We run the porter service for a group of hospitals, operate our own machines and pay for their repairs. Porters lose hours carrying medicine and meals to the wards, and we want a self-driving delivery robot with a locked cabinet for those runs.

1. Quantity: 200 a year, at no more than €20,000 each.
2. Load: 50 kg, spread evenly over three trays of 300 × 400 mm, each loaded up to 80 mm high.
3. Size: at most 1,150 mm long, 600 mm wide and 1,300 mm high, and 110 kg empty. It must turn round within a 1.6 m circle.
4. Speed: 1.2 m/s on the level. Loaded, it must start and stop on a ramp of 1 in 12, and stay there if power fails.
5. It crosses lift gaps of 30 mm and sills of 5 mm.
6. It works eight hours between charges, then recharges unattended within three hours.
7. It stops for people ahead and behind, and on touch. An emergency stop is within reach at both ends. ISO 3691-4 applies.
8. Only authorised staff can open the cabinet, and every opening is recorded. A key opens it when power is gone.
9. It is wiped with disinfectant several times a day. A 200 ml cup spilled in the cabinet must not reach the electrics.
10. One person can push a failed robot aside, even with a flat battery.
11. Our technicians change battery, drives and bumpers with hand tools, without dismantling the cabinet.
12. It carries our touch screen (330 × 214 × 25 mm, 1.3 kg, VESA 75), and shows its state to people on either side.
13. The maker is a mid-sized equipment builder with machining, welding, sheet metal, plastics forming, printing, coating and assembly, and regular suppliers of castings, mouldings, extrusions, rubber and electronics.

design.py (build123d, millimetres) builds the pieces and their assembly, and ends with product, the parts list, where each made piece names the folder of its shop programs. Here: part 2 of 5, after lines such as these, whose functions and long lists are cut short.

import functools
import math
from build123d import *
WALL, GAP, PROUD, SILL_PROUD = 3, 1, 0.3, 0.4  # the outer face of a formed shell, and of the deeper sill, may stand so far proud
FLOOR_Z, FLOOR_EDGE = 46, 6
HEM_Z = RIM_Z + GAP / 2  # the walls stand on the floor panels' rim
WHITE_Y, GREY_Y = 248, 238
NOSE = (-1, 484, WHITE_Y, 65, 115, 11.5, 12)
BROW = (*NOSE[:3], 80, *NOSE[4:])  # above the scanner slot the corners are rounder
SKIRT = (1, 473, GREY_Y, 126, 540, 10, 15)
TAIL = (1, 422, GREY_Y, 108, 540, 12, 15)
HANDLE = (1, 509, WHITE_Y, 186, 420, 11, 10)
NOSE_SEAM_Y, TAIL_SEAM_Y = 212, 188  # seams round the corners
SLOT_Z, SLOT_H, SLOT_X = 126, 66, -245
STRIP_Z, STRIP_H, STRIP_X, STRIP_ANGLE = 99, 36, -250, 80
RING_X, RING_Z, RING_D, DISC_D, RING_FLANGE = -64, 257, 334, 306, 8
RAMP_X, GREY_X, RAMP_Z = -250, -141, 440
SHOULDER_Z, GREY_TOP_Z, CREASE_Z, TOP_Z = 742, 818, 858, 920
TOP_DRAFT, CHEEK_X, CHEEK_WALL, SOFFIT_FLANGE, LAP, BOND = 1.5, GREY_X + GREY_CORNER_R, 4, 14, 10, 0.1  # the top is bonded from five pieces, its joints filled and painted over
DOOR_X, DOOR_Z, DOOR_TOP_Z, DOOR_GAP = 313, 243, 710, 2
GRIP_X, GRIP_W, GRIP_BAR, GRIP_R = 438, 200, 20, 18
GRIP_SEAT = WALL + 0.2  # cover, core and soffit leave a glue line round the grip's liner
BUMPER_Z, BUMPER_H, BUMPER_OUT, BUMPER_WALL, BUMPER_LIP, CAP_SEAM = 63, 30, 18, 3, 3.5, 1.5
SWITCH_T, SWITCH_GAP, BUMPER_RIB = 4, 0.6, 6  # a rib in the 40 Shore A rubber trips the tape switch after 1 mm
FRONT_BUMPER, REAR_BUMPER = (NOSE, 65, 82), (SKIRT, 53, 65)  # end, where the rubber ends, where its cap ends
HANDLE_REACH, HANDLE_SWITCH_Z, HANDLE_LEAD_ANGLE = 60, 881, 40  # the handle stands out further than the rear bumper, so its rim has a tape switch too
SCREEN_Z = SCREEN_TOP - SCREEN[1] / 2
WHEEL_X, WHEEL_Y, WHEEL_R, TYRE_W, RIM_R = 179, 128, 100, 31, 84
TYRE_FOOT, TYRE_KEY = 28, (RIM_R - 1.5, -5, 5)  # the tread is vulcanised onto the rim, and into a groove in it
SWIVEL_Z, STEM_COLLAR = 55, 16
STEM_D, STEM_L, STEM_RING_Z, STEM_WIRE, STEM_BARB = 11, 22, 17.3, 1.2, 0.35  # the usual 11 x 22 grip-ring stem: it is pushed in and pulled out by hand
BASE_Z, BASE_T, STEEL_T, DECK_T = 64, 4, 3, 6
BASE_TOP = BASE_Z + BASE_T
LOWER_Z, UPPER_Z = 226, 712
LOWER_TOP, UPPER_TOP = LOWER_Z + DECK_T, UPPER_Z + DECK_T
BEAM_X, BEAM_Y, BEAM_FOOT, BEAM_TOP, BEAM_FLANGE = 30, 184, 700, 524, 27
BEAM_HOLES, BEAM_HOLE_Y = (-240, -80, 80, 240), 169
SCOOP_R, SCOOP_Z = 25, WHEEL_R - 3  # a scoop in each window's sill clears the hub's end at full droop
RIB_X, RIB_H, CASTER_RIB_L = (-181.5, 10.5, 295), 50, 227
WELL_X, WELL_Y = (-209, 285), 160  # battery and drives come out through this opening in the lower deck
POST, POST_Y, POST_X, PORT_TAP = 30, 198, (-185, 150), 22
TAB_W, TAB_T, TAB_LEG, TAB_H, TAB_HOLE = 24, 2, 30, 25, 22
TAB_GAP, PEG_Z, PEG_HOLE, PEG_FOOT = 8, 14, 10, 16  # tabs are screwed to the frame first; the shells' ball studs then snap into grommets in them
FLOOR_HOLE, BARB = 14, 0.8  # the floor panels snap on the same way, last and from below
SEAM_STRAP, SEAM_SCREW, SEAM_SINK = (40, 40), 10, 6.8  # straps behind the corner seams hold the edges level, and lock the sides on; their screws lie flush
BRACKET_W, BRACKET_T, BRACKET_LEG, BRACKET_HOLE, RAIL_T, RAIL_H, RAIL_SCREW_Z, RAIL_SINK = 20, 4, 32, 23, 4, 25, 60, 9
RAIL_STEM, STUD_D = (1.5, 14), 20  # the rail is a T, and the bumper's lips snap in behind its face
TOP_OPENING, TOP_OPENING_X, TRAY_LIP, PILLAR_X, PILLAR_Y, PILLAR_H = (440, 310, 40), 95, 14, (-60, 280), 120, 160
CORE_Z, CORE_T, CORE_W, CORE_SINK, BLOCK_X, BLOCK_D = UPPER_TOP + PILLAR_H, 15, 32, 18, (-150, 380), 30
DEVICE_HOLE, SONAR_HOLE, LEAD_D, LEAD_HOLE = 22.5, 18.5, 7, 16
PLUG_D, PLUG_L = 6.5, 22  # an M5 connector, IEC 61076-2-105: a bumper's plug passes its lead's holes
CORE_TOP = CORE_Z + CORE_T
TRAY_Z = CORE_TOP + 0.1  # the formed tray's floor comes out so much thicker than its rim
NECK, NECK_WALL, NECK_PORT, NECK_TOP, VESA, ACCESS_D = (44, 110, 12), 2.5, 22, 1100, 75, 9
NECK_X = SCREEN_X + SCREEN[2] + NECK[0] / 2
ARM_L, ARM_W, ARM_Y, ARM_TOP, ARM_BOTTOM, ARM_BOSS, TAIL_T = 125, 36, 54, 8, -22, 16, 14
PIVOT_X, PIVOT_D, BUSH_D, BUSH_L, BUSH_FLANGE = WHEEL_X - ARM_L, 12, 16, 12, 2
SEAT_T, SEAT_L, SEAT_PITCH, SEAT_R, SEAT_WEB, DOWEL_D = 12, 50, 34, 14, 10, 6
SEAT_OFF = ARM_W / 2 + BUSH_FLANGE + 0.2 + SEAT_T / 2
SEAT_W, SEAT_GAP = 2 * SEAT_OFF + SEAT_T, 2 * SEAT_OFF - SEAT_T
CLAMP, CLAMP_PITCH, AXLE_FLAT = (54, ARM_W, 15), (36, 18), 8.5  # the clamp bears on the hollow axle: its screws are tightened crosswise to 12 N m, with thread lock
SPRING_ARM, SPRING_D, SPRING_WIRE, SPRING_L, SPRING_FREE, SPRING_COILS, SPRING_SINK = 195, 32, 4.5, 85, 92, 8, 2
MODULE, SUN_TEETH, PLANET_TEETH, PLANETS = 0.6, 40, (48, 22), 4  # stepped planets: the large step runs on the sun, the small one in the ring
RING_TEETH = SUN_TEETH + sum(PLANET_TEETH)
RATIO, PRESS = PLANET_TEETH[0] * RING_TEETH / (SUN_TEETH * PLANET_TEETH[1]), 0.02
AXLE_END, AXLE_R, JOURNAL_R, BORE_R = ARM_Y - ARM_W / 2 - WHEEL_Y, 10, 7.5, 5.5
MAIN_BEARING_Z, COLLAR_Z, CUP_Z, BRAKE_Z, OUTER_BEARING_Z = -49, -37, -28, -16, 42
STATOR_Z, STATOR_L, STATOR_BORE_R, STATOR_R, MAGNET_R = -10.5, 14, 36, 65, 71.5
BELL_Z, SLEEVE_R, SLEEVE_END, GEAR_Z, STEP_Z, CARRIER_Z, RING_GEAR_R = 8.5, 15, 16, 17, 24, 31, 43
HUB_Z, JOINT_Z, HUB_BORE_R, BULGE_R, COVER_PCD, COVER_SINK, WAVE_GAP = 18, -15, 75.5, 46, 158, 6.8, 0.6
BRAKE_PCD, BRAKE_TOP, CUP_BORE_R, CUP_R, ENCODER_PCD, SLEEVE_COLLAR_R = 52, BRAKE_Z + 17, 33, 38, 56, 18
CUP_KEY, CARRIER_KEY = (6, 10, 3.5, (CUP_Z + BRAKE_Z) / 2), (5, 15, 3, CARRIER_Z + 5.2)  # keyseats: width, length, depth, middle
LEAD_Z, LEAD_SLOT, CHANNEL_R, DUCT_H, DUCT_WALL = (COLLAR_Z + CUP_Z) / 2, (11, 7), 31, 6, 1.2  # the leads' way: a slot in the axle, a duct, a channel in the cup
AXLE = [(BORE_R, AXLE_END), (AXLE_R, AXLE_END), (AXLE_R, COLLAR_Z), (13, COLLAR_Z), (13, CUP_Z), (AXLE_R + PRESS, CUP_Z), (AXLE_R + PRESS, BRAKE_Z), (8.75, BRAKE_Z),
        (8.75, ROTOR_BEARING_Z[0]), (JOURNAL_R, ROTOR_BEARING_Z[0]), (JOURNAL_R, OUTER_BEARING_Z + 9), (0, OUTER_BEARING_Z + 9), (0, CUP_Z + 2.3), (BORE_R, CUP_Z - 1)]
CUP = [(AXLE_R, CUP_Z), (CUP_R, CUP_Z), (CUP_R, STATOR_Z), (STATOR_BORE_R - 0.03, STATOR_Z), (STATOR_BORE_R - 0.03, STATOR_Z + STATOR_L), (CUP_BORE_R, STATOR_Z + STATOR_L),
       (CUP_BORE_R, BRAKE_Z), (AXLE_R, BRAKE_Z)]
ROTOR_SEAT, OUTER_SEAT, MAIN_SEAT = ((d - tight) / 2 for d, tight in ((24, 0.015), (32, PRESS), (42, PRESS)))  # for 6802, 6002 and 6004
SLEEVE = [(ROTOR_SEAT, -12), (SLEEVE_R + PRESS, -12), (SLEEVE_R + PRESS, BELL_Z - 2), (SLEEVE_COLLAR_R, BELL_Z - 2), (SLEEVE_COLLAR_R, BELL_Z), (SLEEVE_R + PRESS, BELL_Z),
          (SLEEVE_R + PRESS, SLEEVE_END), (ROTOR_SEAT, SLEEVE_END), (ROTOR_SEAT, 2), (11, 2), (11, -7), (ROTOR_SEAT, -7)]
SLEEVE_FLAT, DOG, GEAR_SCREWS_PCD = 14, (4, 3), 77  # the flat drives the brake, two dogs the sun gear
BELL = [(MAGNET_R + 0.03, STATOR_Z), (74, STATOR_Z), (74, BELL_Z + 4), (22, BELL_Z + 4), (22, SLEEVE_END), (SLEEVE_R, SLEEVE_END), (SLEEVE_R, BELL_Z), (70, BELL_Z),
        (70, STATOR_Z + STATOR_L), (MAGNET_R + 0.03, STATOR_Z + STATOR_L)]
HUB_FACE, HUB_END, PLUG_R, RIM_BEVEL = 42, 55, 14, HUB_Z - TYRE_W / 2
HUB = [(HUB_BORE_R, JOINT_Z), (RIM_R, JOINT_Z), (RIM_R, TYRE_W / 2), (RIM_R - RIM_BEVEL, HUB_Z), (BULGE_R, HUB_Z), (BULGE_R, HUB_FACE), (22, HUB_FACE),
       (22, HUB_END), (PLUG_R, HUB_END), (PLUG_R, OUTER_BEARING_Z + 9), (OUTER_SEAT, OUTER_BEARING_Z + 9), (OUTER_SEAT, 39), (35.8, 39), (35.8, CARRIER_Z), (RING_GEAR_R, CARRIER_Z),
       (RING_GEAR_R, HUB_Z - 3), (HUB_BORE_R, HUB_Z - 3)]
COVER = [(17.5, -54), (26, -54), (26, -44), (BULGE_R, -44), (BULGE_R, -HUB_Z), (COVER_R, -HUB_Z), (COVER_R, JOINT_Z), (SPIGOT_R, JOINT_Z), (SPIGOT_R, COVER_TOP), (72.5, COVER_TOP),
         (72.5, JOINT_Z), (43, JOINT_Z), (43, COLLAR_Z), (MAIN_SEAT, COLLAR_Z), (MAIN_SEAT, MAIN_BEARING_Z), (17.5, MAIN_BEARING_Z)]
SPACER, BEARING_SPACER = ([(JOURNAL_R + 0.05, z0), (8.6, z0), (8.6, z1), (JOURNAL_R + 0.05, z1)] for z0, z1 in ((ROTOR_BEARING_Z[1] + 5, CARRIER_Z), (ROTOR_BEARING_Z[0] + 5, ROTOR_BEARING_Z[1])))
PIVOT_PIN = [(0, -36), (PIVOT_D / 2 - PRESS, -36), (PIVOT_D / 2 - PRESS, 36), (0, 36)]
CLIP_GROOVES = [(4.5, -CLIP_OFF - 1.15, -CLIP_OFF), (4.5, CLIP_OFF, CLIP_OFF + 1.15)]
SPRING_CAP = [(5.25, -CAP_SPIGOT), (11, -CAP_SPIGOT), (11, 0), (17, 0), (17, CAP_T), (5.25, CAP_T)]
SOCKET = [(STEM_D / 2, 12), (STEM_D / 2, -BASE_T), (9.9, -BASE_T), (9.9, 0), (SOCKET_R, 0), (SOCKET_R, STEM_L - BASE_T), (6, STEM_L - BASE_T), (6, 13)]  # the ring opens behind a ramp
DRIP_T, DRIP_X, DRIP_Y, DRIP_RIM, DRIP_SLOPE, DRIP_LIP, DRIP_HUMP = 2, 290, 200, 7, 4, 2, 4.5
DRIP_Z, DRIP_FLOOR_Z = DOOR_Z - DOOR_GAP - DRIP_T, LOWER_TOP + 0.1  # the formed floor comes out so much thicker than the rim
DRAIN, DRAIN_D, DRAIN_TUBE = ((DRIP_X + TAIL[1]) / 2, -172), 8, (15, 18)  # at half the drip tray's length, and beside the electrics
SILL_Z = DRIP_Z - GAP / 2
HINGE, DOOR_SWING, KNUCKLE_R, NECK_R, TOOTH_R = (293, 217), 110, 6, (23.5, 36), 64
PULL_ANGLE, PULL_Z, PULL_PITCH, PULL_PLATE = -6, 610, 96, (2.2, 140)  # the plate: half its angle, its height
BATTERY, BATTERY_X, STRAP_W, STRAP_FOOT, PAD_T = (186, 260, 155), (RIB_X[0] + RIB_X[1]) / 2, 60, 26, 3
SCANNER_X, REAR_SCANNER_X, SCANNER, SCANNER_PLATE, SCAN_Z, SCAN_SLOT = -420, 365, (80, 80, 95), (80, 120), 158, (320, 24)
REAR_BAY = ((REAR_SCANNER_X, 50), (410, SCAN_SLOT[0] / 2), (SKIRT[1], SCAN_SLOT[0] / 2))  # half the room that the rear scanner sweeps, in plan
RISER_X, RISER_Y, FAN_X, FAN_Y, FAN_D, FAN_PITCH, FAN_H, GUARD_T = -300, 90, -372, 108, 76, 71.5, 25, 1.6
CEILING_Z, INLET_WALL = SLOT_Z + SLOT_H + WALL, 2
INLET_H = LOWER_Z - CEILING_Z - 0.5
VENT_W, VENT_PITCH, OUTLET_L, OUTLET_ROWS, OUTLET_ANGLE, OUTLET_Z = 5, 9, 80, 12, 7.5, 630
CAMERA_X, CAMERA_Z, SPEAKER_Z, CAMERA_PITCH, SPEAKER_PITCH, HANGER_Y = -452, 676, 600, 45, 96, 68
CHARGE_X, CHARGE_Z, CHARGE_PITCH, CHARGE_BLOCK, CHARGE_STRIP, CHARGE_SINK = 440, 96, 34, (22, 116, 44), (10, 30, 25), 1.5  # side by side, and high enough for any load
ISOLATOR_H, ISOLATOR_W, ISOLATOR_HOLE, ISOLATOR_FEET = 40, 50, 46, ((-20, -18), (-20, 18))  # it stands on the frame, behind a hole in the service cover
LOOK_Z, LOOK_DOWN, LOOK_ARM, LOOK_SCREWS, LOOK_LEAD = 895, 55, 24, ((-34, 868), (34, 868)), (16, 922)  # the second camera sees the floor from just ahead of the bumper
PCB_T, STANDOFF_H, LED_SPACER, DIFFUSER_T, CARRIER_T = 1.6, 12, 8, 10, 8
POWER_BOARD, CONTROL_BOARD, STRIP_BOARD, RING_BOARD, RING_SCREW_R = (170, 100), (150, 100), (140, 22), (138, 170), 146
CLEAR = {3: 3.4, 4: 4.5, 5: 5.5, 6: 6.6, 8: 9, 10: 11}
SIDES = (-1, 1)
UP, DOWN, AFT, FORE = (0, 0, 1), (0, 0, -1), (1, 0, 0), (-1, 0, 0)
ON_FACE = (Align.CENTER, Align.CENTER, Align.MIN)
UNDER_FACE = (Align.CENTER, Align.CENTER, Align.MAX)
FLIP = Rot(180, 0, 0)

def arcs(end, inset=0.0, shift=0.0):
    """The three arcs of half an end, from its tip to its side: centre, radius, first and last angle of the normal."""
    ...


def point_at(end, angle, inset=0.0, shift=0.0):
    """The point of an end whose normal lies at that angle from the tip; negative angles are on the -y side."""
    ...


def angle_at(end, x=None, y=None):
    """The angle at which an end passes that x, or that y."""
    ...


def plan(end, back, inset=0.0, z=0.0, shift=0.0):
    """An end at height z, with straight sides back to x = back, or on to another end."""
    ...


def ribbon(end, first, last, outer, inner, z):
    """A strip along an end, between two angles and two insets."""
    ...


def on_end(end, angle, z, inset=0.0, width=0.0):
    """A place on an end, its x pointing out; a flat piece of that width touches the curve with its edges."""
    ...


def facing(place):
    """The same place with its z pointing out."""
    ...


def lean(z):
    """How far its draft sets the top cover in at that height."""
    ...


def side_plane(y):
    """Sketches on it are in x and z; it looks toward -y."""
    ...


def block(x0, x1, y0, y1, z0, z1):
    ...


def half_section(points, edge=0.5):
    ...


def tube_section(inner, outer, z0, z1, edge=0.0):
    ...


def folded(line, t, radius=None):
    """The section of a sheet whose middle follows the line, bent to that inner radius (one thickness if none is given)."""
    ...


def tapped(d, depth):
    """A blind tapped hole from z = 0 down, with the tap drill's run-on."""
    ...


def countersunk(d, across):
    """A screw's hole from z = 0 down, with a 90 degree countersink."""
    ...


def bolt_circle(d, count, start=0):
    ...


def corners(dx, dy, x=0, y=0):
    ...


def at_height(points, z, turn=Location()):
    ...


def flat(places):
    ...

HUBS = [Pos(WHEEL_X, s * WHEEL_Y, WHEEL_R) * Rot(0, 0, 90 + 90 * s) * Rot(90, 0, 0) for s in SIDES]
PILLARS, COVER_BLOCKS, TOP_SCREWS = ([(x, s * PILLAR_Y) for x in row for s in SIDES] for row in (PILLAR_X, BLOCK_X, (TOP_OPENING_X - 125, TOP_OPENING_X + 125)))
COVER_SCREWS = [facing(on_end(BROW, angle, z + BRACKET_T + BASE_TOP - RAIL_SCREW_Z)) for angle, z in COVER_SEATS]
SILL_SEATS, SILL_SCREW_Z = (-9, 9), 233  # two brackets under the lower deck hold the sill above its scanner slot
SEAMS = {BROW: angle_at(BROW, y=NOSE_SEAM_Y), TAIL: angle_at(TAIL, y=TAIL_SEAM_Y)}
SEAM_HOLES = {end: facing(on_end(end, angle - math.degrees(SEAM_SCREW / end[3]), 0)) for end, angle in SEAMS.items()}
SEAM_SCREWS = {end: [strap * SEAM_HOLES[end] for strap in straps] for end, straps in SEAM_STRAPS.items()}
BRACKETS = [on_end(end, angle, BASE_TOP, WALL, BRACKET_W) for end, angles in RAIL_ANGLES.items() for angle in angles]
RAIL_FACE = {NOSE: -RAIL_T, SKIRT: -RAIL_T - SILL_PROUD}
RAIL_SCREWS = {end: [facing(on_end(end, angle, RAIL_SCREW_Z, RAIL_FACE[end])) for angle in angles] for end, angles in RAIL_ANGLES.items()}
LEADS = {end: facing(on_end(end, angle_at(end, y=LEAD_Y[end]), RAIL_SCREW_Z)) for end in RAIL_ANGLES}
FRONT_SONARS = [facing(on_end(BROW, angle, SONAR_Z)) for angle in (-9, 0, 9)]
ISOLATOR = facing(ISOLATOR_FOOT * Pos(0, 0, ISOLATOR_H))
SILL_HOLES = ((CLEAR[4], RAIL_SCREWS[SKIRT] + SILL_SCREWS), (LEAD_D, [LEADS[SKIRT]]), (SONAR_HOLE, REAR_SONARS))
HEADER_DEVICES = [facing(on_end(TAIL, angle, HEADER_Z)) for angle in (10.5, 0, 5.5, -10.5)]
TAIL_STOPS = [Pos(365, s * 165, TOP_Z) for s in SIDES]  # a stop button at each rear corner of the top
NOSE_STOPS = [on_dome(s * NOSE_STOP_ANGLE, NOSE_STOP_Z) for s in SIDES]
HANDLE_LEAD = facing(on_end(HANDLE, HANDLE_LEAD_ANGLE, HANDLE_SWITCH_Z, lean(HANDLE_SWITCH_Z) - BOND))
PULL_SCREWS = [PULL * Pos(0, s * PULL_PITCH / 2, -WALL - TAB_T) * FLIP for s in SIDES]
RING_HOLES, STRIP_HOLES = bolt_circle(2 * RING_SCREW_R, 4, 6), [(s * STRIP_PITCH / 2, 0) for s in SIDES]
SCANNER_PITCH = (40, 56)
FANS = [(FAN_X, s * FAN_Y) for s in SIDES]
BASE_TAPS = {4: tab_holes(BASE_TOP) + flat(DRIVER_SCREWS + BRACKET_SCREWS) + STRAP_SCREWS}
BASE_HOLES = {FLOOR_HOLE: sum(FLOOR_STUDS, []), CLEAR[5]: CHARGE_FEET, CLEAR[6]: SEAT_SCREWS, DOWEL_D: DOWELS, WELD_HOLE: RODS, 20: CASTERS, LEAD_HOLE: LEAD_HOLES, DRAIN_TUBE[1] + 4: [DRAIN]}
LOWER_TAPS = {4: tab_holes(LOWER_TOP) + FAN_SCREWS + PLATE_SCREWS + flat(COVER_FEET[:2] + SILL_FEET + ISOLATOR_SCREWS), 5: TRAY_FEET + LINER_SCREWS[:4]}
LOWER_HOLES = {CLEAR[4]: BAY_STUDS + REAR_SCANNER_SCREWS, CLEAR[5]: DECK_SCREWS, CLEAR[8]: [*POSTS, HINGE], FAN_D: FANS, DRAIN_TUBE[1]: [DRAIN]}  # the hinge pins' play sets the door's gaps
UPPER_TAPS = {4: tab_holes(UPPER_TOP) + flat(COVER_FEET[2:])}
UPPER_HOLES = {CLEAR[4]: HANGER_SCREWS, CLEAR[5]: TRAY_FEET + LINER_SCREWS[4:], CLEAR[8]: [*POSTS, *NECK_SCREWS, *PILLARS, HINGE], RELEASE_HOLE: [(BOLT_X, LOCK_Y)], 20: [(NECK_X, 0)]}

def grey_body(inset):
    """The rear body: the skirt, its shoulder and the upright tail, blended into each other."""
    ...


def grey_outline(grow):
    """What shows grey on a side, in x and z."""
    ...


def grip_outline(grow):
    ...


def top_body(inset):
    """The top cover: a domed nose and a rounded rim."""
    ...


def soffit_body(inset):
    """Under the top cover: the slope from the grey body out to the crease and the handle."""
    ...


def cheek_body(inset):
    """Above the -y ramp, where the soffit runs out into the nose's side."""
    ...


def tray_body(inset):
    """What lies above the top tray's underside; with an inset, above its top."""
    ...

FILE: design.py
def inlet_grille():
    count = FAN_D // VENT_PITCH
    with BuildSketch() as grille:
        for y in ((k + 0.5 - count / 2) * VENT_PITCH for k in range(count)):
            with Locations((0, y)):
                SlotOverall(round(math.sqrt(FAN_D**2 - 4 * y**2)) - 4, VENT_W)
    return grille.sketch


def make_scanner_bay():
    """One sheet, bent back on itself: the floor, the round end and the ceiling of the scanner slot."""
    with BuildPart() as room:
        for end, height in ((BROW, LOWER_Z), (NOSE, SLOT_Z + 1)):
            extrude(plan(end, 0, WALL + 0.5), height, dir=UP)
    with BuildPart() as part:
        with BuildSketch(side_plane(300)):
            with Locations((SLOT_X - 200, SLOT_Z + SLOT_H / 2)):
                SlotOverall(400 + 2 * WALL, SLOT_H + 2 * WALL)
                SlotOverall(400, SLOT_H, mode=Mode.SUBTRACT)
        extrude(amount=600)
        add(room.part, mode=Mode.INTERSECT)
        with BuildSketch(Plane.XY.offset(CEILING_Z)):  # the scanner's way and the fans' inlets
            with Locations((SCANNER_X, 0)):
                RectangleRounded(SCANNER[0] + 4, SCANNER[1] + 4, 10)
            with Locations(*FANS):
                add(inlet_grille())
        extrude(amount=-WALL, mode=Mode.SUBTRACT)
    return part.part


def make_inlet_duct():
    """From an inlet up to its fan, which so draws room air only."""
    return make_ring(FAN_D, FAN_D + 2 * INLET_WALL, INLET_H)


def make_front_shell():
    """The service cover: eight screws and one plug free it, and boards, fuses and scanner lie behind it."""
    reach = angle_at(BROW, y=NOSE_SEAM_Y)
    with BuildPart() as part:
        loft([ribbon(BROW, -reach, reach, 0, WALL, z) for z in (SLOT_Z + SLOT_H, SHOULDER_Z - GAP)], ruled=True)
        for d, places in ((SONAR_HOLE, FRONT_SONARS), (ISOLATOR_HOLE, [ISOLATOR]), (CLEAR[4], COVER_SCREWS)):
            with Locations(*places):
                Hole(d / 2, 12)
        with Locations(*SEAM_SCREWS[BROW]):
            add(countersunk(3, SEAM_SINK), rotation=(0, 0, 45), mode=Mode.SUBTRACT)
        with BuildSketch(Plane.YZ.offset(-BROW[1] - 1)):
            with Locations((0, CAMERA_Z)):
                SlotOverall(86, 22)
            with Locations((0, SPEAKER_Z)):
                with GridLocations(0, 9, 1, 7):
                    SlotOverall(110, 4)
        extrude(amount=10, mode=Mode.SUBTRACT)
        with BuildSketch(*[facing(on_end(BROW, s * OUTLET_ANGLE, OUTLET_Z)) for s in SIDES]):  # the air's outlets
            with GridLocations(0, VENT_PITCH, 1, OUTLET_ROWS):
                SlotOverall(OUTLET_L, VENT_W)
        extrude(amount=2 * WALL, both=True, mode=Mode.SUBTRACT)
    return part.part


def charge_window():
    with BuildSketch(Plane.YZ.offset(CHARGE_X)) as window:
        with Locations((0, CHARGE_Z)):
            RectangleRounded(3 * CHARGE_PITCH + 2, CHARGE_STRIP[2] + 4, 4)
    return window.sketch


def scan_window():
    with BuildSketch(Plane.YZ.offset(REAR_SCANNER_X)) as window:
        with Locations((0, SCAN_Z)):
            SlotOverall(*SCAN_SLOT)
    return window.sketch


def make_rear_sill():
    with BuildPart() as part:
        add(grey_body(0))
        add(grey_body(WALL), mode=Mode.SUBTRACT)
        add(block(DOOR_X, 500, -TAIL_SEAM_Y, TAIL_SEAM_Y, HEM_Z, SILL_Z), mode=Mode.INTERSECT)
        for d, places in SILL_HOLES:
            with Locations(*places):
                Hole(d / 2, 12)
        for window in (charge_window(), scan_window()):
            extrude(window, 120, mode=Mode.SUBTRACT)
    return part.part


def make_rear_bay():
    """A funnel from the rear scanner's head to its slot: it keeps fingers and splashes out of the chassis."""
    with BuildSketch(Plane.XY.offset(SCAN_Z)) as room:
        Polygon(*[(x, -y) for x, y in REAR_BAY], *REAR_BAY[::-1], align=None)
    with BuildPart() as part:
        extrude(offset(room.sketch, TAB_T, mode=Mode.PRIVATE), SCAN_SLOT[1] / 2 + TAB_T, both=True)
        extrude(room.sketch, SCAN_SLOT[1] / 2, both=True, mode=Mode.SUBTRACT)
        add(grey_body(WALL + BOND), mode=Mode.INTERSECT)
        with Locations((REAR_SCANNER_X, 0, SCAN_Z)):
            Cone(36.5, 31, 30, mode=Mode.SUBTRACT)
    return part.part


def basin_outline(inset, z):
    with BuildSketch(Plane.XY.offset(z)) as outline:
        add(plan(TAIL, 0, DRIP_RIM + inset))
        with Locations((DRIP_X + DRIP_RIM + inset + 100, 0)):
            Rectangle(200, 2 * (DRIP_Y - inset), mode=Mode.INTERSECT)
        fillet([v for v in outline.vertices() if abs(v.Y) > DRIP_Y - inset - 0.1], 14 - inset)
    return outline.sketch


@functools.cache
def drip_body(inset):
    """What lies above the drip tray's underside; with an inset, above its top."""
    floor, rim, wall = DRIP_FLOOR_Z + inset, DRIP_Z + inset, 0.6 * inset
    with BuildPart() as body:
        loft([basin_outline(DRIP_SLOPE + wall, floor), basin_outline(wall, rim)])
        add(block(DRIP_X - 50, TAIL[1] + 50, -300, 300, rim, rim + 10))
        fillet(body.edges().group_by(Axis.Z)[0], 4 - inset)
        fillet(body.faces().filter_by(Plane.XY).sort_by(Axis.Z)[1].inner_wires()[0].edges(), 1 + inset)
        with BuildSketch(Plane.XY.offset(floor)):
            with Locations((REAR_SCANNER_X, 0)):
                RectangleRounded(*(pitch + 2 * (6.5 + wall) for pitch in SCANNER_PITCH), 6.5 + wall)
        extrude(amount=DRIP_HUMP, taper=30, mode=Mode.SUBTRACT)
        fillet(body.edges(Select.LAST).group_by(Axis.Z)[-1], 1 + inset)
        fillet(body.faces().sort_by(Axis.Z)[0].inner_wires().edges(), 4 - inset)
    return body.part


def drip_outline():
    shoulder = DOOR_X + DRIP_RIM
    with BuildSketch() as outline:
        add(plan(TAIL, 0, -DRIP_LIP))
        Rectangle(1000, 2 * (TAIL_SEAM_Y - GAP), mode=Mode.INTERSECT)
        add(plan(TAIL, 0, WALL + GAP))
        Rectangle(2 * DRIP_X, 600, mode=Mode.SUBTRACT)
        with Locations(*[(0, s * (DRIP_Y + DRIP_RIM + 20)) for s in SIDES]):  # narrow enough to pass the door's opening
            Rectangle(2 * shoulder, 40, mode=Mode.SUBTRACT)
        fillet([v for v in outline.vertices() if v.X < shoulder + 1 or abs(abs(v.Y) - TAIL_SEAM_Y + GAP) < 0.1], 4)
    return outline.sketch


def make_drip_tray():
    """The door's threshold. It catches what runs out of the cabinet, drains it through a short spout, and lifts out by its lip over the sill; its hump locates it on the scanner's screws."""
    with BuildPart() as part:
        add(drip_body(0))
        add(drip_body(DRIP_T), mode=Mode.SUBTRACT)
        extrude(drip_outline(), DRIP_Z + DRIP_T, mode=Mode.INTERSECT)
        with Locations((*DRAIN, DRIP_FLOOR_Z + 1)):
            Cylinder(DRAIN_D / 2 + DRIP_T, 7, align=UNDER_FACE)
        with Locations(DRAIN):
            Hole(DRAIN_D / 2)
    return part.part


def make_rear_header():
    reach = angle_at(TAIL, y=TAIL_SEAM_Y)
    with BuildPart() as part:
        extrude(ribbon(TAIL, -reach, reach, 0, WALL, DOOR_TOP_Z + DOOR_GAP), GREY_TOP_Z - GAP - DOOR_TOP_Z - DOOR_GAP, dir=UP)
        with Locations(*HEADER_DEVICES):
            Hole(DEVICE_HOLE / 2, 12)
        with Locations(*SEAM_SCREWS[TAIL]):
            add(countersunk(3, SEAM_SINK), rotation=(0, 0, 45), mode=Mode.SUBTRACT)
    return part.part


def make_door_skin():
    reach = angle_at(TAIL, x=DOOR_X + DOOR_GAP + 0.5)
    with BuildPart() as part:
        extrude(ribbon(TAIL, -reach, reach, 0, WALL, DOOR_Z), DOOR_TOP_Z - DOOR_Z, dir=UP)
        fillet([e for e in part.edges() if abs(e.length - WALL) < 0.01], 4)
        with Locations(*PULL_SCREWS):
            Hole(CLEAR[4] / 2, 12)
    return part.part


def make_pull_plate():
    half, height = PULL_PLATE
    with BuildPart() as part:
        extrude(ribbon(TAIL, PULL_ANGLE - half, PULL_ANGLE + half, WALL, WALL + TAB_T, PULL_Z), height / 2, both=True)
        with Locations(*PULL_SCREWS):
            Hole(CLEAR[4] / 2, 12)
    return part.part


def neck_opening():
    with BuildSketch() as opening:
        with Locations((NECK_X, 0)):
            RectangleRounded(NECK[0] + 3, NECK[1] + 3, NECK[2] + 1.5)
    return opening.sketch


def make_top_cover():
    with BuildPart() as part:
        add(top_body(0))
        add(top_body(WALL), mode=Mode.SUBTRACT)
        add([block(-600, 600, -300, 300, 0, SHOULDER_Z), block(RAMP_X, 600, -300, 300, 0, CREASE_Z)], mode=Mode.SUBTRACT)
        with BuildSketch(Plane.XY.offset(TOP_Z + 1)):
            add(grip_outline(GRIP_SEAT))
            with Locations((TOP_OPENING_X, 0)):
                RectangleRounded(*TOP_OPENING)
            with Locations(*flat(TAIL_STOPS)):
                Circle(DEVICE_HOLE / 2)
        extrude(amount=-10, mode=Mode.SUBTRACT)
        with Locations(*NOSE_STOPS):
            Hole(DEVICE_HOLE / 2, 12)
        with Locations(HANDLE_LEAD):
            Hole(2, 12)
        extrude(neck_opening(), TOP_Z, mode=Mode.SUBTRACT)
    return part.part


def soffit_opening():
    return plan(TAIL, GREY_X, SOFFIT_FLANGE, GREY_TOP_Z)


def make_top_soffit():
    with BuildPart() as part:
        add(soffit_body(0))
        add(soffit_body(WALL), mode=Mode.SUBTRACT)
        extrude(plan(HANDLE, CHEEK_X + BOND, lean(CREASE_Z) + PROUD), CREASE_Z - BOND, dir=UP, mode=Mode.INTERSECT)
        extrude(soffit_opening(), 2 * WALL, dir=UP, mode=Mode.SUBTRACT)
        extrude(grip_outline(GRIP_SEAT), TOP_Z, dir=UP, mode=Mode.SUBTRACT)
    return part.part


@functools.cache
def make_top_cheek_left():
    with BuildPart() as lap:  # behind the cover's edge
        add([block(RAMP_X - LAP, RAMP_X + LAP, -300, 0, SHOULDER_Z, CREASE_Z), block(RAMP_X - LAP, CHEEK_X, -300, 0, CREASE_Z - LAP, CREASE_Z + LAP)])
        add(cheek_body(WALL + BOND), mode=Mode.INTERSECT)
        add(cheek_body(WALL + TAB_T), mode=Mode.SUBTRACT)
    with BuildPart() as part:
        add(cheek_body(0))
        add(cheek_body(CHEEK_WALL), mode=Mode.SUBTRACT)
        with BuildSketch(side_plane(0)) as outline:
            Polygon((RAMP_X + BOND, SHOULDER_Z), (CHEEK_X, SHOULDER_Z), (CHEEK_X, CREASE_Z - BOND), (RAMP_X + BOND, CREASE_Z - BOND), align=None)
            fillet(outline.vertices().group_by(Axis.Y)[-1].sort_by(Axis.X)[0], 2)
            add(grey_outline(0), mode=Mode.SUBTRACT)
        extrude(amount=300, dir=(0, -1, 0), mode=Mode.INTERSECT)
        add(lap.part)
    return part.part


def make_top_cheek_right():
    with BuildPart() as part:
        add(make_top_cheek_left())
        mirror(about=Plane.XZ, mode=Mode.REPLACE)
    return part.part


def make_grip_liner():
    """It lines the hand hole, and passes the hand's force to the core. Core and soffit slide on over its eased lower edge."""
    with BuildPart() as room:
        add(soffit_body(0))
        extrude(room.faces().sort_by(Axis.Z)[-1], TOP_Z - CREASE_Z)
    with BuildPart() as part:
        extrude(grip_outline(WALL), TOP_Z, dir=UP)
        add(room.part, mode=Mode.INTERSECT)
        fillet([e for e in part.edges() if abs((e % 0.5).Z) < 0.9 and e.center().Z < CREASE_Z], 0.8)
        extrude(grip_outline(0), TOP_Z, dir=UP, mode=Mode.SUBTRACT)
        fillet([e for e in part.edges(Select.LAST) if abs((e % 0.5).Z) < 0.9], 1.5)
    return part.part


def make_handle_core():
    """A plate whose bar runs through the grip. It is screwed to the pillars metal on metal, and the cover hangs on it."""
    with BuildPart() as part:
        with BuildSketch(Plane.XY.offset(CORE_Z)) as outline:
            add(plan(HANDLE, BLOCK_X[0] - CORE_W / 2, lean(CORE_TOP) + WALL + 0.8))
            Rectangle(1200, 2 * PILLAR_Y + CORE_W, mode=Mode.INTERSECT)
            fillet(outline.vertices(), 8)
            with Locations((GRIP_X - GRIP_BAR - 400, 0)):
                RectangleRounded(800, 2 * PILLAR_Y - CORE_W, 20, mode=Mode.SUBTRACT)
            add(grip_outline(GRIP_SEAT), mode=Mode.SUBTRACT)
        extrude(amount=CORE_T)
        with Locations(*at_height(PILLARS, CORE_TOP)):
            CounterSinkHole(CLEAR[8] / 2, CORE_SINK / 2, counter_sink_angle=90)
        with Locations(*at_height(TOP_SCREWS, CORE_TOP)):
            Hole(2.5)
    return part.part


def make_cover_block():
    return make_ring(0, BLOCK_D, TOP_Z - WALL - CORE_TOP)


def tray_outline():
    with BuildSketch() as outline:
        RectangleRounded(TOP_OPENING[0] + 2 * TRAY_LIP, TOP_OPENING[1] + 2 * TRAY_LIP, TOP_OPENING[2] + TRAY_LIP)
    return outline.sketch


def make_top_tray():
    with BuildPart() as part:
        add(tray_body(0))
        add(tray_body(WALL), mode=Mode.SUBTRACT)
        extrude(tray_outline(), TOP_Z + WALL, mode=Mode.INTERSECT)
        with Locations(*[(x - TOP_OPENING_X, y, TRAY_Z) for x, y in TOP_SCREWS]):
            Hole(CLEAR[6] / 2)
    return part.part


def make_light_ring():
    """The opal ring. Its flange lies behind the white side, and its ledge carries the disc."""
    outer, inner = RING_D / 2, DISC_D / 2 + 0.25
    with BuildPart() as part:
        revolve(half_section([(RING_BOARD[0], -DIFFUSER_T), (outer + RING_FLANGE, -DIFFUSER_T), (outer + RING_FLANGE, -WALL), (outer, -WALL), (outer, 0), (inner, 0), (inner, -WALL), (RING_BOARD[0], -WALL)], 0), Axis.Z)
        with Locations(*RING_HOLES):
            Hole(1.5)
    return part.part


def make_disc():
    with BuildPart() as part:
        Cylinder(DISC_D / 2, WALL, align=UNDER_FACE)
    return part.part


def make_strip_window():
    with BuildPart() as part:
        with BuildSketch():
            RectangleRounded(STRIP_BOARD[0] + 4, STRIP_H + 10, 4)
            with Locations(*STRIP_HOLES):
                Circle(1.5, mode=Mode.SUBTRACT)
        extrude(amount=-CARRIER_T)
    return part.part


def ball_end(hole, shoulder, plate):
    """Half a ball stud from its shoulder on, for a grommet in that hole and plate."""
    neck, ball = hole / 2 - 3, shoulder + plate + 4
    return [(neck, shoulder), (neck, ball - 0.5), (neck + BARB, ball - 0.5 + BARB), (neck + BARB, ball + 2), (neck - 1, ball + 4.5), (0, ball + 4.5)]


FLOOR_STUD = [(0, FLOOR_Z + WALL - BASE_Z), (STUD_D / 2, FLOOR_Z + WALL - BASE_Z), (STUD_D / 2, -2), *ball_end(FLOOR_HOLE, -2, BASE_T)]
BAY_STUD = [(0, CEILING_Z - LOWER_Z), (STUD_D / 2, CEILING_Z - LOWER_Z), (STUD_D / 2, 0), (2.5, 0), (2.5, -10), (0, -11.5)]


def turned(points, edge=0.5, grooves=()):
    with BuildPart() as part:
        revolve(half_section(points, edge), Axis.Z)
        for r, z0, z1 in grooves:
            revolve(tube_section(r, r + 3, z0, z1), Axis.Z, mode=Mode.SUBTRACT)
    return part.part


def make_floor_boss():
    return turned(FLOOR_STUD)


def make_bay_boss():
    return turned(BAY_STUD)


def make_panel_tab():
    with BuildPart() as part:
        extrude(Plane.XZ * folded([(-TAB_LEG, TAB_T / 2), (-TAB_T / 2, TAB_T / 2), (-TAB_T / 2, TAB_H)], TAB_T), TAB_W / 2, both=True)
        with Locations((-TAB_HOLE, 0)):
            Hole(CLEAR[5] / 2)
        with Locations(facing(Pos(0, 0, PEG_Z))):
            Hole(PEG_HOLE / 2)
    return part.part


def make_ball_stud():
    return turned([(0, 0), (PEG_FOOT / 2, 0), (PEG_FOOT / 2, 1.5), (4, 1.5), (4, TAB_GAP - 2), *ball_end(PEG_HOLE, TAB_GAP - 2, TAB_T)], 0)


def seam_strap(end):
    half = math.degrees(SEAM_STRAP[0] / 2 / end[3])
    with BuildPart() as part:
        extrude(ribbon(end, SEAMS[end] - half, SEAMS[end] + half, WALL, WALL + STEEL_T, -SEAM_STRAP[1] / 2), SEAM_STRAP[1], dir=UP)
        with Locations(SEAM_HOLES[end]):
            Hole(1.5, 12)
    return part.part


def make_nose_strap():
    return seam_strap(BROW)


def make_tail_strap():
    return seam_strap(TAIL)


# ---- Bumpers

def bumper_solid(end, first, last):
    with BuildPart() as part:
        extrude(ribbon(end, first, last, -BUMPER_OUT, 0, BUMPER_Z), BUMPER_H / 2, both=True)
        rim = [e for e in part.edges().filter_by(GeomType.CIRCLE) if any(abs(e.radius - arc[2]) < 0.01 for arc in arcs(end, -BUMPER_OUT))]
        fillet(rim, 3)
    return part.part


def bumper_room(end, first, last):
    with BuildPart() as part:
        extrude(ribbon(end, first, last, BUMPER_WALL - BUMPER_OUT, 2, BUMPER_Z), RAIL_H / 2, both=True)
    return part.part


def bumper(end, reach, _):
    """It peels off its rail with its switch and caps, and bares the rail's screws."""
    held = rail_reach(end, reach)
    with BuildPart() as part:
        add(bumper_solid(end, -reach, reach))
        add(bumper_room(end, -reach - 2, reach + 2), mode=Mode.SUBTRACT)  # hollow
        extrude(ribbon(end, -held, held, BUMPER_WALL - BUMPER_OUT, RAIL_FACE[end] - SWITCH_T - SWITCH_GAP, BUMPER_Z), BUMPER_RIB / 2, both=True)
        for s in SIDES:
            extrude(ribbon(end, -held, held, RAIL_FACE[end] + RAIL_T - RAIL_STEM[0], 0, BUMPER_Z + s * RAIL_H / 2), BUMPER_LIP, dir=(0, 0, -s))
    return part.part


def bumper_cap(end, reach, last):
    with BuildPart() as part:
        extrude(ribbon(end, -last, -reach, -BUMPER_OUT, -PROUD, BUMPER_Z), BUMPER_H / 2, both=True)
        tip = Vector(*point_at(end, -last, -BUMPER_OUT), BUMPER_Z)
        fillet(part.edges().sort_by_distance(tip)[0], 6)
        hidden = [part.faces().sort_by_distance((*point_at(end, t, inset), BUMPER_Z))[0] for t, inset in ((-reach, -BUMPER_OUT / 2), (-reach - 1, -PROUD), (1 - last, -PROUD))]
        fillet([e for e in part.edges() if abs(e.center().Z - BUMPER_Z) > 1 and all(face.distance_to(e.center()) > 0.01 for face in hidden)], 3)
        seam = part.faces().sort_by_distance(hidden[0].center())[0]
        chamfer([e for e in seam.edges() if hidden[1].distance_to(e.center()) > 0.01], CAP_SEAM)
        with Locations(on_end(end, -reach, BUMPER_Z, (BUMPER_WALL - BUMPER_OUT) / 2)):  # its plug
            Box(BUMPER_OUT - BUMPER_WALL - 1.5, 10, RAIL_H - 0.6)
    return part.part


def rail_reach(end, reach):
    return reach - math.degrees(9 / end[3])


def bumper_rail(end, reach, _):
    held, face = rail_reach(end, reach), RAIL_FACE[end]
    with BuildPart() as part:
        for depth, height in ((RAIL_T - RAIL_STEM[0], RAIL_H), (RAIL_T, RAIL_STEM[1])):
            extrude(ribbon(end, -held, held, face, face + depth, BUMPER_Z - height / 2), height, dir=UP)
        with Locations(*RAIL_SCREWS[end]):
            add(countersunk(4, RAIL_SINK), mode=Mode.SUBTRACT)
        with Locations(LEADS[end]):
            Hole(LEAD_D / 2, 10)
    return part.part


def tape_switch(end, reach, _):
    held, back = rail_reach(end, reach), RAIL_FACE[end] - SWITCH_GAP
    with BuildPart() as part:
        extrude(ribbon(end, -held, held, back - SWITCH_T, back, BUMPER_Z), 7, both=True)
    return part.part


def make_handle_switch():
    """It follows the rim's draft, and stands out beyond the crease below it."""
    with BuildPart() as part:
        loft([ribbon(HANDLE, -HANDLE_REACH, HANDLE_REACH, lean(z) - BOND - SWITCH_T, lean(z) - BOND, z) for z in (HANDLE_SWITCH_Z - 7, HANDLE_SWITCH_Z + 7)], ruled=True)
    return part.part


def make_front_bumper():
    return bumper(*FRONT_BUMPER)


def make_rear_bumper():
    return bumper(*REAR_BUMPER)


def make_front_cap():
    return bumper_cap(*FRONT_BUMPER)


def make_rear_cap():
    return bumper_cap(*REAR_BUMPER)


def make_front_rail():
    return bumper_rail(*FRONT_BUMPER)


def make_rear_rail():
    return bumper_rail(*REAR_BUMPER)

def angle_bracket(t, height, screw):
    with BuildPart() as part:
        extrude(Plane.XZ * folded([(-BRACKET_LEG, t / 2), (-t / 2, t / 2), (-t / 2, -height)], t), BRACKET_W / 2, both=True)
        with Locations((-BRACKET_HOLE, 0)):
            Hole(CLEAR[4] / 2)
        with Locations(facing(Pos(0, 0, -screw))):
            Hole(2, 2 * t)
    return part.part


def make_bracket():
    return angle_bracket(BRACKET_T, BASE_TOP - HEM_Z, BASE_TOP - RAIL_SCREW_Z)


def make_sill_bracket():
    return angle_bracket(STEEL_T, SILL_Z - LOWER_Z, SILL_SCREW_Z - LOWER_Z)


def make_bumper_socket():
    with BuildPart() as part:
        add(make_ring(0, PLUG_D, PLUG_L, -PLUG_L, 0.5))
        Hole(2.5, 5)
    return part.part


def make_plug_clip():
    """It is open below and at both ends: a pull on the switch's lead draws plug and socket out of it."""
    top = BASE_Z - RAIL_SCREW_Z
    with BuildPart() as part:
        add([block(-5, 5, -1, top, 2 - PLUG_L, -6), block(-8, 8, top - 1.2, top, 2 - PLUG_L, -6)])
        add(make_ring(0, PLUG_D, PLUG_L, -PLUG_L), mode=Mode.SUBTRACT)
    return part.part


def make_bumper_plug():
    return turned([(0, -4), (2.5, -4), (2.5, 0), (PLUG_D / 2, 0), (PLUG_D / 2, PLUG_L), (0, PLUG_L)], 0.3)


# ---- Chassis and frame

def hole_pattern(*tables):
    with BuildSketch() as pattern:
        for d, points in (row for table in tables for row in table.items()):
            with Locations(*points):
                Circle(d / 2)
    return pattern.sketch


def make_base_plate():
    """At both ends its edge stands just behind the skin, and takes a bump along the whole of the bumper."""
    with BuildPart() as part:
        with BuildSketch(Plane.XY.offset(BASE_Z)):
            add([ribbon(end, -last, last, WALL + 0.5, 20, 0) for end, _, last in (FRONT_BUMPER, REAR_BUMPER)])
            with Locations(*[Pos(0, 0, -BASE_TOP) * bracket for bracket in BRACKETS]):
                Rectangle(BRACKET_LEG, BRACKET_W + 2 * GAP, mode=Mode.SUBTRACT)
            add(plan(NOSE, 40, 12))
            add(plan(SKIRT, 0, 12))
            with Locations(*flat(HUBS)):
                RectangleRounded(2 * WHEEL_R + 4, 2 * HUB_Z + 10, 8, mode=Mode.SUBTRACT)
                RectangleRounded(80, 92, 8, mode=Mode.SUBTRACT)
            add(hole_pattern(BASE_TAPS, BASE_HOLES), mode=Mode.SUBTRACT)
        extrude(amount=BASE_T)
    return part.part


def make_side_beam():
    """Its windows save weight and let air through; its low front end lies under the scanner bay."""
    t, height = STEEL_T, LOWER_Z - BASE_TOP
    with BuildPart() as part:
        extrude(Plane.YZ * folded([(t / 2, 0), (t / 2, height - t / 2), (t - BEAM_FLANGE, height - t / 2)], t), BEAM_TOP / 2, both=True)
        with BuildSketch(Plane.XZ):
            Rectangle(BEAM_FOOT, SLOT_Z - WALL - BASE_TOP, align=(Align.CENTER, Align.MIN))
        extrude(amount=-t)
        with BuildSketch(Plane.XZ):
            with Locations(*[(s * (BEAM_X - BATTERY_X), height / 2 - 3) for s in SIDES]):
                RectangleRounded(BATTERY[0] + 2, height - 26, 6)
            with Locations(*[(s * (WHEEL_X - BEAM_X), SCOOP_Z - BASE_TOP) for s in SIDES]):
                Circle(SCOOP_R)
        extrude(amount=-t, mode=Mode.SUBTRACT)
        with Locations(*[(x, BEAM_HOLE_Y - BEAM_Y) for x in BEAM_HOLES]):
            Hole(3.2)
    return part.part


def make_cross_rib():
    with BuildPart() as part:
        with BuildSketch(Plane.YZ):
            Rectangle(2 * BEAM_Y, RIB_H, align=(Align.CENTER, Align.MIN))
            with Locations((0, RIB_H / 2)):
                with GridLocations(80, 0, 4, 1):
                    SlotOverall(56, 22, mode=Mode.SUBTRACT)
        extrude(amount=STEEL_T / 2, both=True)
    return part.part


def make_caster_rib():
    with BuildPart() as part:
        with BuildSketch(Plane.XZ):
            Polygon((0, 0), (0, RIB_H), (-CASTER_RIB_L / 2, RIB_H), (-CASTER_RIB_L, RIB_H / 3), (-CASTER_RIB_L, 0), align=None)
        extrude(amount=STEEL_T / 2, both=True)
    return part.part


def make_lower_deck():
    with BuildPart() as part:
        with BuildSketch(Plane.XY.offset(LOWER_Z)):
            add(plan(BROW, RAMP_X, 7))
            add(plan(TAIL, 160, 5))
            Rectangle(600, 2 * (POST_Y + 18))
            with Locations((138, 0)):
                Rectangle(56, 2 * (GREY_Y - 5))
            with Locations(HINGE):
                Circle(KNUCKLE_R + 1.5)
            with Locations((sum(WELL_X) / 2, 0)):
                RectangleRounded(WELL_X[1] - WELL_X[0], 2 * WELL_Y, 12, mode=Mode.SUBTRACT)
            with Locations((SCANNER_X + 10, 0)):
                RectangleRounded(SCANNER[0] + 24, SCANNER[1] + 4, 10, mode=Mode.SUBTRACT)
            with Locations(*[(RISER_X, s * RISER_Y) for s in SIDES]):
                RectangleRounded(50, 120, 12, mode=Mode.SUBTRACT)
            with Locations(*[on_end(TAIL, angle, 0, WALL) for angle in SILL_SEATS]):
                RectangleRounded(4 * STEEL_T + 2, BRACKET_W + 6, 2, mode=Mode.SUBTRACT)
            add(hole_pattern(LOWER_TAPS, LOWER_HOLES), mode=Mode.SUBTRACT)
        extrude(amount=DECK_T)
    return part.part


def make_upper_deck():
    with BuildPart() as part:
        with BuildSketch(Plane.XY.offset(UPPER_Z)):
            add(plan(BROW, RAMP_X, 7))
            add(plan(TAIL, RAMP_X - 10, 5))
            with Locations(HINGE):
                Circle(KNUCKLE_R + 1.5)
            for x, length, width in ((RISER_X - 20, 90, 340), (-145, 110, 300), (95, 250, 300)):
                with Locations((x, 0)):
                    RectangleRounded(length, width, 25, mode=Mode.SUBTRACT)
            add(hole_pattern(UPPER_TAPS, UPPER_HOLES), mode=Mode.SUBTRACT)
        extrude(amount=DECK_T)
    return part.part


def post_section():
    """30 x 30 profile with four 8 mm T-slots."""
    slot = [(4, 16), (-4, 16), (-4, 13), (-8, 13), (-8, 10.5), (-4, 6.5), (4, 6.5), (8, 10.5), (8, 13), (4, 13)]
    with BuildSketch() as section:
        RectangleRounded(POST, POST, 2)
        with PolarLocations(0, 4):
            Polygon(*slot, align=None, mode=Mode.SUBTRACT)
        Circle(3.4, mode=Mode.SUBTRACT)
    return section.sketch


def make_post():
    with BuildPart() as part:
        extrude(post_section(), UPPER_Z - LOWER_TOP)
        with Locations((0, 0, 0), (0, 0, UPPER_Z - LOWER_TOP)):
            Hole(4, PORT_TAP)
    return part.part


def neck_section():
    with BuildSketch() as section:
        RectangleRounded(*NECK)
        RectangleRounded(NECK[0] - 2 * NECK_WALL, NECK[1] - 2 * NECK_WALL, NECK[2] - NECK_WALL, mode=Mode.SUBTRACT)
        with Locations(*[(0, s * NECK_PORT) for s in SIDES]):
            Rectangle(NECK[0] - NECK_WALL, NECK_WALL)
            Circle(6.5)
            Circle(3.4, mode=Mode.SUBTRACT)
    return section.sketch


def make_screen_neck():
    with BuildPart() as part:
        extrude(neck_section(), NECK_TOP - UPPER_TOP)
        with Locations(*[(0, s * NECK_PORT, z) for s in SIDES for z in (0, NECK_TOP - UPPER_TOP)]):
            Hole(4, PORT_TAP)
        for d, way in ((CLEAR[4], -1), (ACCESS_D, 1)):  # VESA 75; the screws go in through the back wall
            with BuildSketch(Plane.YZ):
                with Locations(*corners(VESA, VESA, 0, SCREEN_Z - UPPER_TOP)):
                    Circle(d / 2)
            extrude(amount=way * NECK[0], mode=Mode.SUBTRACT)
        with BuildSketch(Plane.YZ):
            with Locations((0, SCREEN_Z - UPPER_TOP)):
                Circle(10)
            add(Pos(0, -UPPER_TOP) * hole_pattern({3: LOOK_SCREWS, LOOK_LEAD[0]: [(0, LOOK_LEAD[1])]}))
        extrude(amount=-NECK[0], mode=Mode.SUBTRACT)
    return part.part


def make_neck_cap():
    with BuildPart() as part:
        with BuildSketch():
            RectangleRounded(*NECK)
            with Locations(*[(0, s * NECK_PORT) for s in SIDES]):
                Circle(CLEAR[8] / 2, mode=Mode.SUBTRACT)
        extrude(amount=TAB_T)
    return part.part


# ---- Suspension

def arm_outline():
    tip, slope = SPRING_ARM + 22, ARM_L + 33
    with BuildSketch() as outline:
        Polygon((0, -ARM_BOSS), (60, ARM_BOTTOM), (slope - 5, ARM_BOTTOM), (slope + 14, -TAIL_T), (tip, -TAIL_T), (tip, 0), (slope + 14, 0), (slope, ARM_TOP), (60, ARM_TOP), (0, ARM_BOSS), align=None)
        fillet([v for v in outline.vertices() if 0 < v.X < tip], 12)
        fillet(outline.vertices().group_by(Axis.X)[-1], 2)
        Circle(ARM_BOSS)
        with Locations((ARM_L, 10)):
            SlotCenterToCenter(20, 2 * AXLE_R + 0.04, rotation=90, mode=Mode.SUBTRACT)
    return outline.sketch


CLAMP_HOLES = corners(*CLAMP_PITCH, ARM_L)


def make_swing_arm():
    with BuildPart() as part:
        extrude(Plane.XZ * arm_outline(), ARM_W / 2, both=True)
        with Locations(*[Pos(0, s * ARM_W / 2, 0) * Rot(-90 * s, 0, 0) for s in SIDES]):
            CounterSinkHole(BUSH_D / 2, BUSH_D / 2 + 0.4, ARM_W, 90)
        with Locations(*at_height(CLAMP_HOLES, ARM_TOP)):
            add(tapped(8, 19), mode=Mode.SUBTRACT)
        with Locations((SPRING_ARM, 0)):
            CounterBoreHole(9, SPRING_D / 2 + 0.5, SPRING_SINK)
    return part.part


def make_axle_clamp():
    with BuildPart() as part:
        with BuildSketch():
            RectangleRounded(*CLAMP[:2], 4)
            with Locations(*corners(*CLAMP_PITCH)):
                Circle(CLEAR[8] / 2, mode=Mode.SUBTRACT)
        extrude(amount=CLAMP[2])
    return part.part


def seat_outline():
    height = WHEEL_R - BASE_TOP
    with BuildSketch() as outline:
        Polygon((-SEAT_L / 2, 0), (SEAT_L / 2, 0), (SEAT_L / 2, 22), (SEAT_R, height + SEAT_R), (-SEAT_R, height + SEAT_R), (-SEAT_L / 2, 22), align=None)
        fillet([v for v in outline.vertices() if v.Y > 0], 10)
    return outline.sketch


def make_pivot_seat():
    """A clevis whose eyes are reamed in one pass; two dowels set the wheel's direction."""
    with BuildPart() as part:
        extrude(Plane.XZ * seat_outline(), SEAT_W / 2, both=True)
        with Locations(*[Pos(0, s * SEAT_W / 2, WHEEL_R - BASE_TOP) * Rot(-90 * s, 0, 0) for s in SIDES]):
            CounterSinkHole(PIVOT_D / 2, PIVOT_D / 2 + 0.4, SEAT_W, 90)
        add(block(-SEAT_L, SEAT_L, -SEAT_GAP / 2, SEAT_GAP / 2, SEAT_WEB, WHEEL_R), mode=Mode.SUBTRACT)
        with Locations(*at_height(corners(SEAT_PITCH, 2 * SEAT_OFF), 0, FLIP)):
            add(tapped(6, 14), mode=Mode.SUBTRACT)
        with GridLocations(SEAT_PITCH, 0, 2, 1):
            Hole(DOWEL_D / 2)
    return part.part


def make_pivot_pin():
    return turned(PIVOT_PIN, grooves=CLIP_GROOVES)


def make_spring():
    return make_ring(SPRING_D - 2 * SPRING_WIRE, SPRING_D, SPRING_L)


def make_spring_cap():
    return turned(SPRING_CAP)


def make_caster_socket():
    return turned(SOCKET)



def key_plane(radius, key):
    return Plane((0, radius - key[2], key[3]), UP, (0, 1, 0))


def make_axle():
    """Of bar that is bought quenched and tempered."""
    with BuildPart() as part:
        revolve(half_section(AXLE, 0.4), Axis.Z)
        add(block(-AXLE_R, AXLE_R, AXLE_FLAT, 2 * AXLE_R, AXLE_END, AXLE_END + ARM_W), mode=Mode.SUBTRACT)
        for radius, key in ((AXLE_R, CUP_KEY), (JOURNAL_R, CARRIER_KEY)):  # DIN 6885 keyseats
            with BuildSketch(key_plane(radius, key)):
                SlotOverall(key[1], key[0])
            extrude(amount=5, mode=Mode.SUBTRACT)
        with BuildSketch(Plane.XZ):
            with Locations((0, LEAD_Z)):
                RectangleRounded(*LEAD_SLOT, 3)
        extrude(amount=-2 * AXLE_R, mode=Mode.SUBTRACT)
    return part.part


BRAKE_HOLES, ENCODER_HOLES, DUCT_HOLES = bolt_circle(BRAKE_PCD, 3, 60), bolt_circle(ENCODER_PCD, 3, 60), [(25, s * 11) for s in SIDES]
RIM_HOLES = bolt_circle(COVER_PCD, 6)  # flush black screws in the inboard face
GEAR_HOLES = bolt_circle(GEAR_SCREWS_PCD, 4, 45)
KEYWAY = (CUP_KEY[0] + 0.05, AXLE_R + 2.8)


def make_stator_cup():
    with BuildPart() as part:
        revolve(half_section(CUP), Axis.Z)
        add(block(0, KEYWAY[1], -KEYWAY[0] / 2, KEYWAY[0] / 2, CUP_Z, BRAKE_Z), mode=Mode.SUBTRACT)
        with Locations(*BRAKE_HOLES):
            Hole(CLEAR[4] / 2)
        with Locations(*DUCT_HOLES):
            Hole(1.5)
        add(block(CHANNEL_R, CUP_R + 1, -LEAD_SLOT[0] / 2, LEAD_SLOT[0] / 2, CUP_Z, BELL_Z), mode=Mode.SUBTRACT)
    return part.part


def make_lead_duct():
    """It shuts the leads in from the axle's collar to the stator, clear of the turning cover."""
    half, wall = LEAD_SLOT[0] / 2, DUCT_WALL
    with BuildPart() as part:
        add(block(0, CUP_R + 0.5 + wall, -half - wall, half + wall, CUP_Z - DUCT_H - wall, STATOR_Z - 3))
        fillet(part.edges().filter_by(Axis.Y).group_by(Axis.X)[-1].sort_by(Axis.Z)[0], 2)
        with BuildSketch(Plane.XY.offset(CUP_Z)):
            SlotCenterPoint((DUCT_HOLES[0][0], 0), DUCT_HOLES[0], 8)
            with Locations(*DUCT_HOLES):
                Circle(CLEAR[3] / 2, mode=Mode.SUBTRACT)
        extrude(amount=-TAB_T)
        add([block(0, CUP_R + 0.5, -half, half, CUP_Z - DUCT_H, 0), make_ring(0, 2 * CUP_R + 0.6, 20, CUP_Z), make_ring(0, 2 * AXLE[3][0] + 0.6, 20, COLLAR_Z)], mode=Mode.SUBTRACT)
    return part.part


def make_lead_sleeve():
    """It lines the axle's slot."""
    with BuildPart() as part:
        with BuildSketch(side_plane(AXLE[3][0])):
            with Locations((0, LEAD_Z)):
                RectangleRounded(*LEAD_SLOT, 3)
            offset(amount=-0.3, mode=Mode.SUBTRACT)
        extrude(amount=7)
    return part.part


def make_encoder():
    """The read board, centred in the cup's bore; its head stands 0.5 off the ring."""
    with BuildPart() as part:
        add(make_ring(39, 2 * CUP_BORE_R - 0.1, PCB_T, BRAKE_TOP))
        add(block(20, 26, -4, 4, BRAKE_TOP, BELL_Z - 2.5))
        with Locations(*ENCODER_HOLES):
            Hole(CLEAR[3] / 2)
    return part.part


def make_rotor_sleeve():
    with BuildPart() as part:
        revolve(half_section(SLEEVE, 0.3), Axis.Z)
        add(block(-SLEEVE_R, SLEEVE_R, SLEEVE_FLAT, 2 * SLEEVE_R, SLEEVE[0][1], 0), mode=Mode.SUBTRACT)
        with Locations((0, 0, SLEEVE_END)):
            Box(3 * SLEEVE_R, *DOG, align=UNDER_FACE, mode=Mode.SUBTRACT)
    return part.part


def make_brake_hub():
    with BuildPart() as part:
        add(make_ring(2 * SLEEVE_R + 0.08, 38, 9, -9))
        add(block(-6, 6, SLEEVE_FLAT + 0.03, SLEEVE_R + 1, -9, 0))
    return part.part


def make_rotor_bell():
    return turned(BELL)


def make_rotor_spacer():
    return turned(SPACER, 0)


def make_bearing_spacer():
    return turned(BEARING_SPACER, 0)


def make_hub():
    with BuildPart() as part:
        add(turned(HUB, grooves=[TYRE_KEY]))
        with Locations(*at_height(RIM_HOLES, JOINT_Z, FLIP)):
            add(tapped(3, 9), mode=Mode.SUBTRACT)
        with Locations(*at_height(GEAR_HOLES, HUB_FACE)):
            Hole(CLEAR[3] / 2, HUB_FACE - CARRIER_Z)
    return part.part


def make_hub_cover():
    with BuildPart() as part:
        revolve(half_section(COVER), Axis.Z)
        with Locations(*at_height(RIM_HOLES, -HUB_Z, FLIP)):
            add(countersunk(3, COVER_SINK), mode=Mode.SUBTRACT)
    return part.part


def make_tyre():
    half, foot, (key, first, last) = TYRE_W / 2, TYRE_FOOT / 2, TYRE_KEY
    widest = RIM_R + half - foot
    with BuildPart() as part:
        with BuildSketch(Plane.XZ):
            with BuildLine():
                Polyline((widest, half), (RIM_R, foot), (RIM_R, last), (key, last), (key, first), (RIM_R, first), (RIM_R, -foot), (widest, -half))
                ThreePointArc((widest, -half), (WHEEL_R, 0), (widest, half))
            make_face()
        revolve(axis=Axis.Z)
    return part.part


def make_stator():
    with BuildPart() as part:
        revolve(tube_section(STATOR_BORE_R, STATOR_R, STATOR_Z, STATOR_Z + STATOR_L), Axis.Z)
        with BuildSketch(Plane.XY.offset(STATOR_Z - 3)):
            with PolarLocations(52, 18):
                RectangleRounded(18, 13, 3)
        extrude(amount=STATOR_L + 6)
    return part.part


def make_brake():
    with BuildPart() as part:
        revolve(tube_section(19.5, 31, BRAKE_Z, BRAKE_TOP, 0.6), Axis.Z)
        with Locations(*at_height(BRAKE_HOLES, BRAKE_Z)):
            Hole(2, 11)
        with Locations(*at_height(ENCODER_HOLES, BRAKE_TOP)):
            Hole(1.5, 5.5)
    return part.part


def make_sun_gear():
    spigot, pitch = ROTOR_SEAT - PRESS, MODULE * SUN_TEETH / 2
    with BuildPart() as part:
        revolve(half_section([(9, 8), (spigot, 8), (spigot, SLEEVE_END), (13, SLEEVE_END), (13, GEAR_Z), (pitch, GEAR_Z), (pitch, STEP_Z), (9, STEP_Z)], 0.3), Axis.Z)
        with Locations(*[(s * 12.5, 0, SLEEVE_END) for s in SIDES]):
            Box(4, DOG[0] - 0.06, DOG[1] - 0.3, align=UNDER_FACE)
    return part.part


def make_ring_gear():
    """Its skirt and shield keep the grease round the planets' large steps."""
    rim, pitch = RING_GEAR_R - PRESS, MODULE * RING_TEETH / 2
    with BuildPart() as part:
        revolve(half_section([(13.5, GEAR_Z), (rim, GEAR_Z), (rim, CARRIER_Z), (pitch, CARRIER_Z), (pitch, STEP_Z), (rim - 1.2, STEP_Z), (rim - 1.2, GEAR_Z + 0.7), (13.5, GEAR_Z + 0.7)], 0.25), Axis.Z)
        with Locations(*at_height(GEAR_HOLES, CARRIER_Z)):
            Hole(1.5, CARRIER_Z - STEP_Z)
    return part.part


def make_planet_carrier():
    top, (large, small) = OUTER_BEARING_Z - WAVE_GAP, (MODULE * teeth - 0.2 for teeth in PLANET_TEETH)
    with BuildPart() as part:
        revolve(half_section([(JOURNAL_R, CARRIER_Z), (31.5, CARRIER_Z), (31.5, 38), (13, 38), (13, top - 0.7), (10.2, top - 0.7), (10.2, top), (JOURNAL_R, top)], 0.3), Axis.Z)
        with Locations(*bolt_circle(MODULE * (SUN_TEETH + PLANET_TEETH[0]), PLANETS, 45)):
            add([make_ring(0, large, STEP_Z - GEAR_Z - 1.8, GEAR_Z + 1.2), make_ring(0, small, CARRIER_Z - STEP_Z + 1, STEP_Z - 1)])
        with BuildSketch(Plane.XZ):  # a sliding keyway, D10, with a lead-in
            side = [(CARRIER_KEY[0] / 2 + wider, z) for wider, z in ((0.8, CARRIER_Z), (0.02, CARRIER_Z + 0.8), (0.02, OUTER_BEARING_Z))]
            Polygon(*side, *[(-x, z) for x, z in side[::-1]], align=None)
        extrude(amount=-JOURNAL_R - 2.2, mode=Mode.SUBTRACT)
    return part.part


def make_cup_key():
    with BuildPart() as part:
        with BuildSketch():
            SlotOverall(CUP_KEY[1], CUP_KEY[0])
        extrude(amount=CUP_KEY[0])
    return part.part


def make_carrier_key():
    """Square-ended, so that it bears over its whole length."""
    width, seat = CARRIER_KEY[:2]
    with BuildPart() as part:
        Box(seat - width, width, width, align=ON_FACE)
    return part.part


# ---- Casters, as bought

def make_caster_stem():
    r, collar, ring = STEM_D / 2 - 0.025, STEM_COLLAR / 2, BASE_Z + STEM_RING_Z
    section = [(0, SWIVEL_Z - 10), (4, SWIVEL_Z - 10), (4, SWIVEL_Z), (collar, SWIVEL_Z), (collar, BASE_Z), (r, BASE_Z), (r, BASE_Z + STEM_L), (0, BASE_Z + STEM_L)]
    return turned(section, 0.4, [(r - STEM_WIRE - 0.1, ring - STEM_WIRE / 2, ring + STEM_WIRE / 2)])
